**Kick-off: two-pole jumper for screw terminal blocks**

Panel builders who wire rail-mounted terminals often need two neighbours at one potential. Today they cut and strip wire loops, which is slow and crowds the entries. We want a ready-made jumper bridge: hold it by its insulated back, push it into two adjacent wire entries, and tighten the terminals' own screws. The supply is off during fitting and removal.

**Volume and cost**
- 500,000 a year.
- Factory cost no more than €0.12 each, tooling excluded.

**Fit**
- Screw terminals to IEC 60947-7-1, 8.2 mm between entry centres.
- Clear entry 3.1 × 3.6 mm on some types and 4.0 × 4.3 mm on others. One jumper must suit both.
- The clamp needs at least 7 mm of conductor inside the cage. The cage is 13 mm deep.
- An insulating wall up to 1.5 mm thick stands between the entries.
- Jumpers must fit side by side on successive pairs, so 16.4 mm is the width limit.
- Overall length up to 32 mm, to clear the wiring duct.
- Overall height up to 8 mm from the underside of the clamped conductor, to keep the screwdriver's path free.
- A solid 4 mm² circuit wire should be able to share each clamp, lying below the jumper.

**Electrical**
- 32 A continuous, 400 V to neighbouring circuits.
- 0.48 kA for one second, as for 4 mm² wire.
- Loss in the jumper no more than 0.25 W at 32 A, clamp contacts excluded.
- Temperature rise no more than 45 K in a 40 °C indoor cabinet.
- 5.5 mm clearance and 6.3 mm creepage to the next circuit. The terminals' walls count.

**Safety and handling**
- With the jumper fitted, a 12 mm test finger must not touch live metal.
- Insulation must meet flame class V-0.
- Once clamped, the jumper must bear a 60 N pull on its back, parallel to the entries.

## Design

**What the terminals demand**

The smaller entry limits the part that goes in. The 0.25 W limit governs the metal outside the clamp. The 60 N pull governs strength, because the held end cannot lie in line with the clamped end if a wire is to pass below it. At €0.12 there is little room for separate fasteners or joining steps.

**Decisions**

1. **One unbroken conductor.** Two pins joined to a crossbar would add two joints to the current path and a joining operation. A flat fork cut from one strip has neither. I choose a comb with two prongs at 8.2 mm pitch and a spine across their rear ends.

2. **Narrow in the clamp, wide outside it.** The tips are 2.5 mm wide, which leaves side play in the 3.1 mm entry, and are pressed from the strip's 1.5 mm to 1.2 mm. At 1.5 mm they would leave only 2.1 mm of the smaller entry's 3.6 mm for a 2.26 mm wire; at 1.2 mm they leave 2.4 mm. Keeping that section throughout would give about 53 mm of path at 3 mm². That is 0.31 mΩ and 0.32 W at 32 A, over the limit. The roots are therefore 3.6 mm wide and the spine is 4.5 mm deep.
   - Path: 2 × (12.9/5.4 + 0.8/4.3 + 0.7/3.7 + 8/3) + 8.2/6.75 ≈ 12.1 mm⁻¹.
   - At 1.75 × 10⁻⁵ Ω·mm, copper's value at 20 °C, this gives 0.21 mΩ and 0.22 W, even if the current runs the whole length of both tips.
   - Rounded shoulders join the two widths. They are no dependable depth stop, since 3.6 mm passes a 4.0 mm mouth.

3. **Hard copper, 1.5 mm thick.** Brass has several times copper's resistivity and would break the loss limit. The pull acts at the middle of the grip, 3.5 mm above the middle of the tips.
   - Each tip carries 30 N and 30 × 3.5 = 105 N·mm.
   - At a groove the section is 2.5 × 1.14 mm, so the stress is 105/0.54 + 30/2.85 ≈ 205 MPa.
   - The ETP copper must be hard-rolled to a proof stress of at least 300 MPa. Annealed copper would yield.
   - Tips 1.0 mm thick, with the same width and grooves, would see just over 300 MPa and begin to yield.

4. **A 15° bend to clear the wire.** With a straight comb, the grip's underside would hang 1.4 mm below the tips, in the wire's path. Bending the prongs 15° toward the grip's upper face lifts the grip. Its underside then lies about 1.3 mm above the plane of the tips' undersides at the front and 2.8 mm at the rear. A 25° bend would clear more but make the jumper about 9.5 mm high, over the 8 mm limit. The inner bend radius is 1.5 mm, one thickness, to suit hard strip.

5. **Grooves that bite.** Each blade has nine V-grooves on top and eight underneath, 0.06 mm deep. The lands between them press through surface films when the screw is tightened. The two faces are staggered by 0.5 mm, so no section is thinned from both sides. A like groove crosses each root where the bend begins. The noses are rounded to 0.9 mm to find the entries.

6. **A back moulded round the spine.** A clip-on cover would need a catch able to hold 60 N, plus an assembly step. Moulded in place, the plastic between the prongs bears on the spine's front edge. That web is 1.1 mm long and shears on two faces totalling about 9.3 mm², so it sees 60/9.3 ≈ 6.5 MPa.
   - The grip is 14.5 mm wide, 6.7 mm long and 4.3 mm thick, enough for finger and thumb.
   - It covers the spine by at least 1 mm.
   - Its top has a panel recessed by 0.15 mm, and a small pad stands 0.1 mm proud of one end.

7. **Two sleeves, not one block.** A full-width block reaching as far forward would meet the wall between the entries. Two sleeves, each 5.2 mm wide, leave at least 2.2 mm between them, measured at the ledges on their inner sides.

8. **Tapered tongues on the wire's side.** A tongue covers the first 3.6 mm of each root from below. At a constant 1 mm thickness its end would dip about 0.2 mm below the tips' underside. Tapered to 0.3 mm, it stays 0.4 mm above.

9. **Polyamide 6, grade V-0.** A 45 K rise in 40 °C air puts the metal at 85 °C, and a fault adds to that. ABS would be near softening. Polyamide 6 keeps its shape and fills these thin walls in one shot.

**Making 500,000 a year**

- **Comb:** a progressive die pierces pilots and slots beside the tips, presses the tips to 1.2 mm from above so that the copper spreads into the slots, coins the grooves, cuts the outline, bends and parts off. This asks for one thickness of strip, fingers wider than they are thick, rounded corners and both bends on one line. The combs are then tumbled and tinned, so the cut edges are coated too.
- **Back:** insert injection moulding in four impressions. At an assumed 20 s a shot, 500,000/4 × 20 s is about 700 hours a year. One impression would take four times that.
  - Walls have 1° of draft from a parting plane at the roots' underside.
  - Slots in the core bite on the bare roots, to hold the comb and seal the cavity.
  - The gate feeds the thick grip from below the spine, so the melt lifts the comb. Two pins hold it down and leave one 1.3 mm hole over each root.
- **Bought parts:** none, only copper strip, tin and moulding granules.

**Order of assembly**

1. Stamp, tumble and tin the comb.
2. Press four combs into the core's slots, panel side toward the pins.
3. Close the mould and inject the backs.
4. Eject, remove the gates and let the polyamide take up moisture.
5. Check pitch, flatness and insulation on samples, then pack.

**Check against the brief**

| Target | Verdict |
|---|---|
| 500,000 a year | Met by the planned tooling: about 700 moulding hours at the assumed cycle |
| €0.12 | Not costed: strip, tinning and moulding must be priced before release; served by one stamping, one shot and no fasteners |
| 8.2 mm pitch | Met as drawn; samples to be gauged |
| Both entry sizes | Met: tips 2.5 × 1.2 mm |
| 7 mm in the clamp, 13 mm cage | Met: 8 mm beyond the shoulders; the whole straight blade is 11.3 mm |
| 1.5 mm wall | Met: 2.2 mm gap |
| Width 16.4 mm | Met: 14.6 mm over the pad |
| Length 32 mm | Met: 27.9 mm |
| Height 8 mm | Met: 6.9 mm |
| Shared 4 mm² solid wire | Met by calculation if the smaller entry's 3.6 mm stands upright: 3.6 − 1.2 = 2.4 mm is left for a 2.26 mm wire. The larger leaves at least 4.0 − 1.2 = 2.8 mm below the tips, and 2.5 mm where the unpressed strip enters its mouth; to be tested with insulated wire. Before the die is made, check on the terminals that the 3.6 mm does stand upright: with 3.1 mm upright the wire would not fit. Only 3.1 − 2.26 = 0.84 mm would be left for the tips, and the pull would bring tips that thin close to yielding or beyond |
| 0.25 W at 32 A | Met at 20 °C by calculation: 0.22 W. Not shown hot: at 85 °C it would be 0.27 W, a miss, if all the current ran to the ends of the tips. Work out from the clamps' contact points whether it leaves at least 1.5 mm sooner, then test; if not, widen the roots |
| 45 K rise | To be tested |
| 0.48 kA for 1 s | To be tested. Roots carry 93 A/mm² at the crease, under the wire's 120. Tips carry 168 and rely on the clamps to take heat away. From 85 °C they would otherwise pass tin's melting point, 232 °C, so the heat flow must be worked out first |
| 400 V, clearance and creepage | To be tested in the terminals. Roots of adjacent jumpers are only 4.6 mm apart in open air, so the walls must make up the distance; check this on the terminals' drawings |
| Test finger | To be tested in place. The grip admits no finger, but the roots are bare above and rely on the terminals' entry funnels; if those admit the finger, the sleeves must cover more of the roots |
| V-0 | To be tested at the tongues' 0.3 mm ends; the grade must be rated V-0 at that thickness, or the ends thickened |
| 60 N pull | Met by calculation for a pull at the grip's middle with both tips clamped: 205 MPa against 300. Not shown for a pull at one end of the grip: one tip could then carry 30 + 60 × 7.25/8.2 ≈ 83 N, and see about 570 MPa if it also took that load's full bending. Work out how the back shares the bending, enlarge the tips' section if the stress exceeds 300 MPa, then test |

**Trade-offs I accept**

- If only one screw is tight, the 60 N pull gives about 410 MPa even before the sideways bending from its 4.1 mm offset, so that tip yields.
- An up or down push at the grip's rear end acts about 19.5 mm from the tips' necks. Bending starts at 300 × 2 × 0.54/19.5 ≈ 17 N.
- The pin holes reach live metal 1 mm down. The back is a finger guard, not full insulation, so the supply stays off during handling.

design.py (build123d, millimetres) builds the pieces and their assembly, and ends with product, the parts list, where each made piece names the folder of its shop programs. Its other words: joins: how the copies of a body hold; order: each copy with the way it comes from, and how far; stands: false if it is held, hung or bolted down; mounted: what a wall, door or bench holds; part_of: the larger machine; carries: the load of its use; yearly: how many are made in a year; spec: the ratings, loads, sizes and flows of such a product; tools: tool points with their payload.

FILE: design.py
"""Two-pole insertion bridge for screw terminal blocks: a tinned copper comb in a moulded back."""
from math import copysign

from build123d import *


# Both pieces share one origin: x = 0 at the sleeves' mouths, z = 0 under the prongs' roots.
PITCH = 8.2
POLE_Y = (-PITCH / 2, PITCH / 2)

# Comb
STRIP = 1.5
ROOT_W = 3.6
ROOT_L = 6  # from the sleeve to the bend
BEND = 15
BEND_R = 1.5
BLADE_L = 11.3  # from the bend to the nose
TIP_T = 1.2  # pressed from the strip, so that a 4 mm2 wire fits below in a 3.6 mm entry
PRESS_AT = 2  # from the bend to where the tips reach that thickness
TIP_W = 2.5  # enters cages of IEC 60947-1 gauge A4 (4 mm2, 3.1 x 3.6) and A5 (6 mm2, 4 x 4.3)
SHOULDER_AT = 2.6  # from the bend
SHOULDER_L = 0.7
CORNER_R = 0.75
NOSE_R = 0.9
GROOVES = 9  # on top; those underneath lie midway between them
GROOVE_AT = 2.3  # from the bend
GROOVE_PITCH = 1
GROOVE_W = 0.15
GROOVE_DEPTH = 0.06
CREASE_X = ROOT_L - GROOVE_W  # a like groove across each root, where the bend begins
SPINE_L = 4.5
CROTCH_R = 1
COMB_W = PITCH + ROOT_W
# Each groove's distance from the bend, and the height of its face
SERRATION = [(GROOVE_AT + k * GROOVE_PITCH / 2, 0 if k % 2 else TIP_T) for k in range(2 * GROOVES - 1)]

# Back
DRAFT = 1
GRIP_L = 6.7
GRIP_W = 14.5
GRIP_WALL = 1.4
GRIP_CORNER_R = 1
GRIP_EDGE_R = 0.5
PANEL_L = 4.2
PANEL_W = 12.5
PANEL_R = 0.8
PANEL_DEPTH = 0.15
SLEEVE_L = 3.4
SLEEVE_W = 5.2
SLEEVE_WALL = 1
SLEEVE_CORNER_R = 0.7
SLEEVE_NOSE_R = 0.7
SLEEVE_EDGE_R = 0.2
PIN_D = 1.3
PIN_X = -2
TONGUE_L = 3.6
TONGUE_END = 0.3  # a land in place of a feather edge
TAPER_X = -0.9  # where the tongues begin and the ledges end
LEDGE_W = 0.4
PAD_L = 1.1
PAD_PROUD = 0.1
PAD_R = 0.3
PAD_TOP = 2
PAD_UNDER = 0.7
GRIP_X = -SLEEVE_L - GRIP_L / 2
PAD_X = GRIP_X - GRIP_L / 2 + PAD_L / 2
PAD_Y = -GRIP_W / 2 - PAD_PROUD

BEND_AXIS = Axis((ROOT_L, 0, STRIP + BEND_R), (0, -1, 0))
BLADE_PLANE = Plane(Pos(BEND_AXIS.position) * Rot(Y=-BEND) * Pos(Z=-STRIP - BEND_R))


def blade_outline():
    """One prong beyond its bend, as it is cut in the flat: shoulders, tip and nose."""
    side = [(0, ROOT_W / 2), (SHOULDER_AT, ROOT_W / 2), (SHOULDER_AT + SHOULDER_L, TIP_W / 2), (BLADE_L, TIP_W / 2)]
    with BuildSketch() as outline:
        Polygon(*[(x, -y) for x, y in side], *side[::-1], align=None)
        _, shoulders, necks, _ = vertices().group_by(Axis.X)
        fillet(shoulders + necks, CORNER_R)
        fillet(vertices().group_by(Axis.X)[-1], NOSE_R)
    return outline.sketch


def make_comb():
    with BuildPart() as comb:
        # Spine and roots
        with BuildSketch():
            with Locations((GRIP_X, 0)):
                Rectangle(SPINE_L, COMB_W)
            with Locations([(GRIP_X, y) for y in POLE_Y]):
                Rectangle(ROOT_L - GRIP_X, ROOT_W, align=(Align.MIN, Align.CENTER))
            fillet(vertices().group_by(Axis.X)[1], CROTCH_R)
            fillet(vertices().group_by(Axis.X)[0], CORNER_R)
        extrude(amount=STRIP)

        # Bends and blades
        revolve(comb.faces().group_by(Axis.X)[-1], BEND_AXIS, BEND)
        with BuildSketch(BLADE_PLANE):
            with Locations([(0, y) for y in POLE_Y]):
                add(blade_outline())
        extrude(amount=STRIP)

        # Tips pressed thinner from above, behind a short ramp
        with BuildSketch(BLADE_PLANE.location * Plane.XZ.location):
            Polygon((PRESS_AT, TIP_T), (BLADE_L + STRIP, TIP_T), (BLADE_L + STRIP, TIP_T + STRIP),
                    (PRESS_AT - STRIP, TIP_T + STRIP), align=None)
        extrude(amount=PITCH, both=True, mode=Mode.SUBTRACT)

        # Coined V-grooves
        grooves = [BLADE_PLANE.location * Pos(along, 0, z) for along, z in SERRATION] + [Pos(CREASE_X, 0, STRIP)]
        with BuildSketch(*[place * Plane.XZ.location for place in grooves]):
            Polygon((-GROOVE_W / 2, 0), (0, -GROOVE_DEPTH), (GROOVE_W / 2, 0), (0, GROOVE_DEPTH), align=None)
        extrude(amount=PITCH, both=True, mode=Mode.SUBTRACT)
    return comb.part


def drafted(outline, *heights):
    """A block that rises or sinks from the parting plane by each height, with draft."""
    with BuildPart() as block:
        for height in heights:
            with BuildPart() as half:
                extrude(outline.sketch, amount=height)
                draft(half.faces().sort_by(Axis.Z)[1:-1], Plane.XY, copysign(DRAFT, height))
    return block.part


def sleeve():
    """The far sleeve about its own middle, with its ledge, tongue and pin hole."""
    half, top = SLEEVE_W / 2, STRIP + SLEEVE_WALL
    flank = [(GRIP_X, LEDGE_W - half), (TAPER_X, -LEDGE_W - half)]
    with BuildPart() as part:
        with BuildSketch(mode=Mode.PRIVATE) as body:
            Rectangle(-GRIP_X, SLEEVE_W, align=(Align.MAX, Align.CENTER))
            fillet(vertices(), SLEEVE_CORNER_R)
        add(drafted(body, top))
        fillet(part.edges().group_by(Axis.Z)[-1], SLEEVE_EDGE_R)
        with BuildSketch(mode=Mode.PRIVATE) as ledge:
            Polygon(*flank, (TAPER_X, 0), (GRIP_X, 0), align=None)
        add(drafted(ledge, STRIP))
        with BuildSketch(mode=Mode.PRIVATE) as tongue:
            Polygon(*flank, (TONGUE_L, -half), (TONGUE_L, half), (GRIP_X, half), align=None)
        add(drafted(tongue, -SLEEVE_WALL))

        # Side profile: a rounded nose above, the tongue's taper below
        with BuildSketch(Plane.XZ):
            Polygon((GRIP_X, -SLEEVE_WALL), (TAPER_X, -SLEEVE_WALL), (TONGUE_L, -TONGUE_END), (TONGUE_L, 0),
                    (0, 0), (0, top), (GRIP_X, top), align=None)
            fillet(vertices().group_by(Axis.Y)[-1].sort_by(Axis.X)[-1], SLEEVE_NOSE_R)
        extrude(amount=SLEEVE_W, both=True, mode=Mode.INTERSECT)

        # Hole of the pin that holds the comb down in the mould; the underside is closed
        with BuildSketch(Plane((PIN_X, 0, top), z_dir=(0, 0, -1))):
            Circle(PIN_D / 2)
        extrude(amount=SLEEVE_WALL, taper=DRAFT, mode=Mode.SUBTRACT)
    return part.part


def back_outside():
    """The back, parted at z = 0, with the comb's room still filled."""
    with BuildPart() as back:
        # Grip, with its recessed panel
        with BuildSketch(mode=Mode.PRIVATE) as grip:
            with Locations((GRIP_X, 0)):
                RectangleRounded(GRIP_L, GRIP_W, GRIP_CORNER_R)
        add(drafted(grip, STRIP + GRIP_WALL, -GRIP_WALL))
        levels = back.edges().group_by(Axis.Z)
        fillet(levels[0] + levels[-1], GRIP_EDGE_R)
        with BuildSketch(Plane.XY.offset(STRIP + GRIP_WALL)):
            with Locations((GRIP_X, 0)):
                RectangleRounded(PANEL_L, PANEL_W, PANEL_R)
        extrude(amount=-PANEL_DEPTH, mode=Mode.SUBTRACT)

        # Pad on the rear corner of the near end
        with BuildSketch(mode=Mode.PRIVATE) as pad:
            with Locations((PAD_X, PAD_Y)):
                RectangleRounded(PAD_L, PAD_L, PAD_R, align=(Align.CENTER, Align.MIN))
        add(drafted(pad, PAD_TOP, -PAD_UNDER))

        far = Pos(Y=PITCH / 2) * sleeve()
        add(far)
        mirror(far, Plane.XZ)
    return back.part


def make_back():
    with BuildPart() as back:
        add(back_outside())
        add(make_comb(), mode=Mode.SUBTRACT)
    return back.part


POSE = BLADE_PLANE.location.inverse()  # the tips lie level, as in the terminals

if __name__ == "__main__":
    assembly = Compound(children=[
        POSE * make_comb(),  # Comb-1
        POSE * make_back(),  # Back-1
    ])

product = {
    "name": "Two-pole insertion bridge for terminal blocks",
    "yearly": 500000,
    "pieces": {
        # Barrel-tinned after cutting, so its cut edges show no bare copper
        # Hard-rolled, proof stress 300 MPa at least; the grade names no temper
        "Comb": {"folder": "comb", "material": "copper ETP", "finish": "tin"},
        "Back": {"folder": "back", "material": "PA6 V0", "finish": "#9ba2a0 plastic"},
    },
    "joins": [["Back-1", "Comb-1", "overmould"]],
    "order": [{"put": ["Comb-1"]}, {"put": ["Back-1"], "from": [-1, 0, 0], "travel": 15}],
    "part_of": "row of screw terminal blocks",
    "stands": False,
    "mounted": ["Comb-1"],  # the terminals clamp only its tips, not the whole comb
    "carries": [{"on": ["Back-1"], "newtons": 60, "way": [-1, 0, 0]}],  # the pull that a clamped 4 mm2 wire must bear
    # Rated for circuits of 4 mm2 wire (32 A; 120 A/mm2 of that wire for 1 s), also in terminals that take 6 mm2,
    # and as fitted in them: their walls give the clearance to the next pole
    "spec": {"volts": 400, "amps": 32, "hz": 50, "ka": 0.48, "watts_lost": 0.2, "grams": 3, "size": [28, 14.6, 7],
             "mates": [["Comb-1", "IEC 60947-7-1 screw terminal, pitch 8.2"]],
             "swap": {"pull": [-1, 0, 0], "grip": "Back-1", "release": "terminal screws", "live": False, "tools": True}},
}
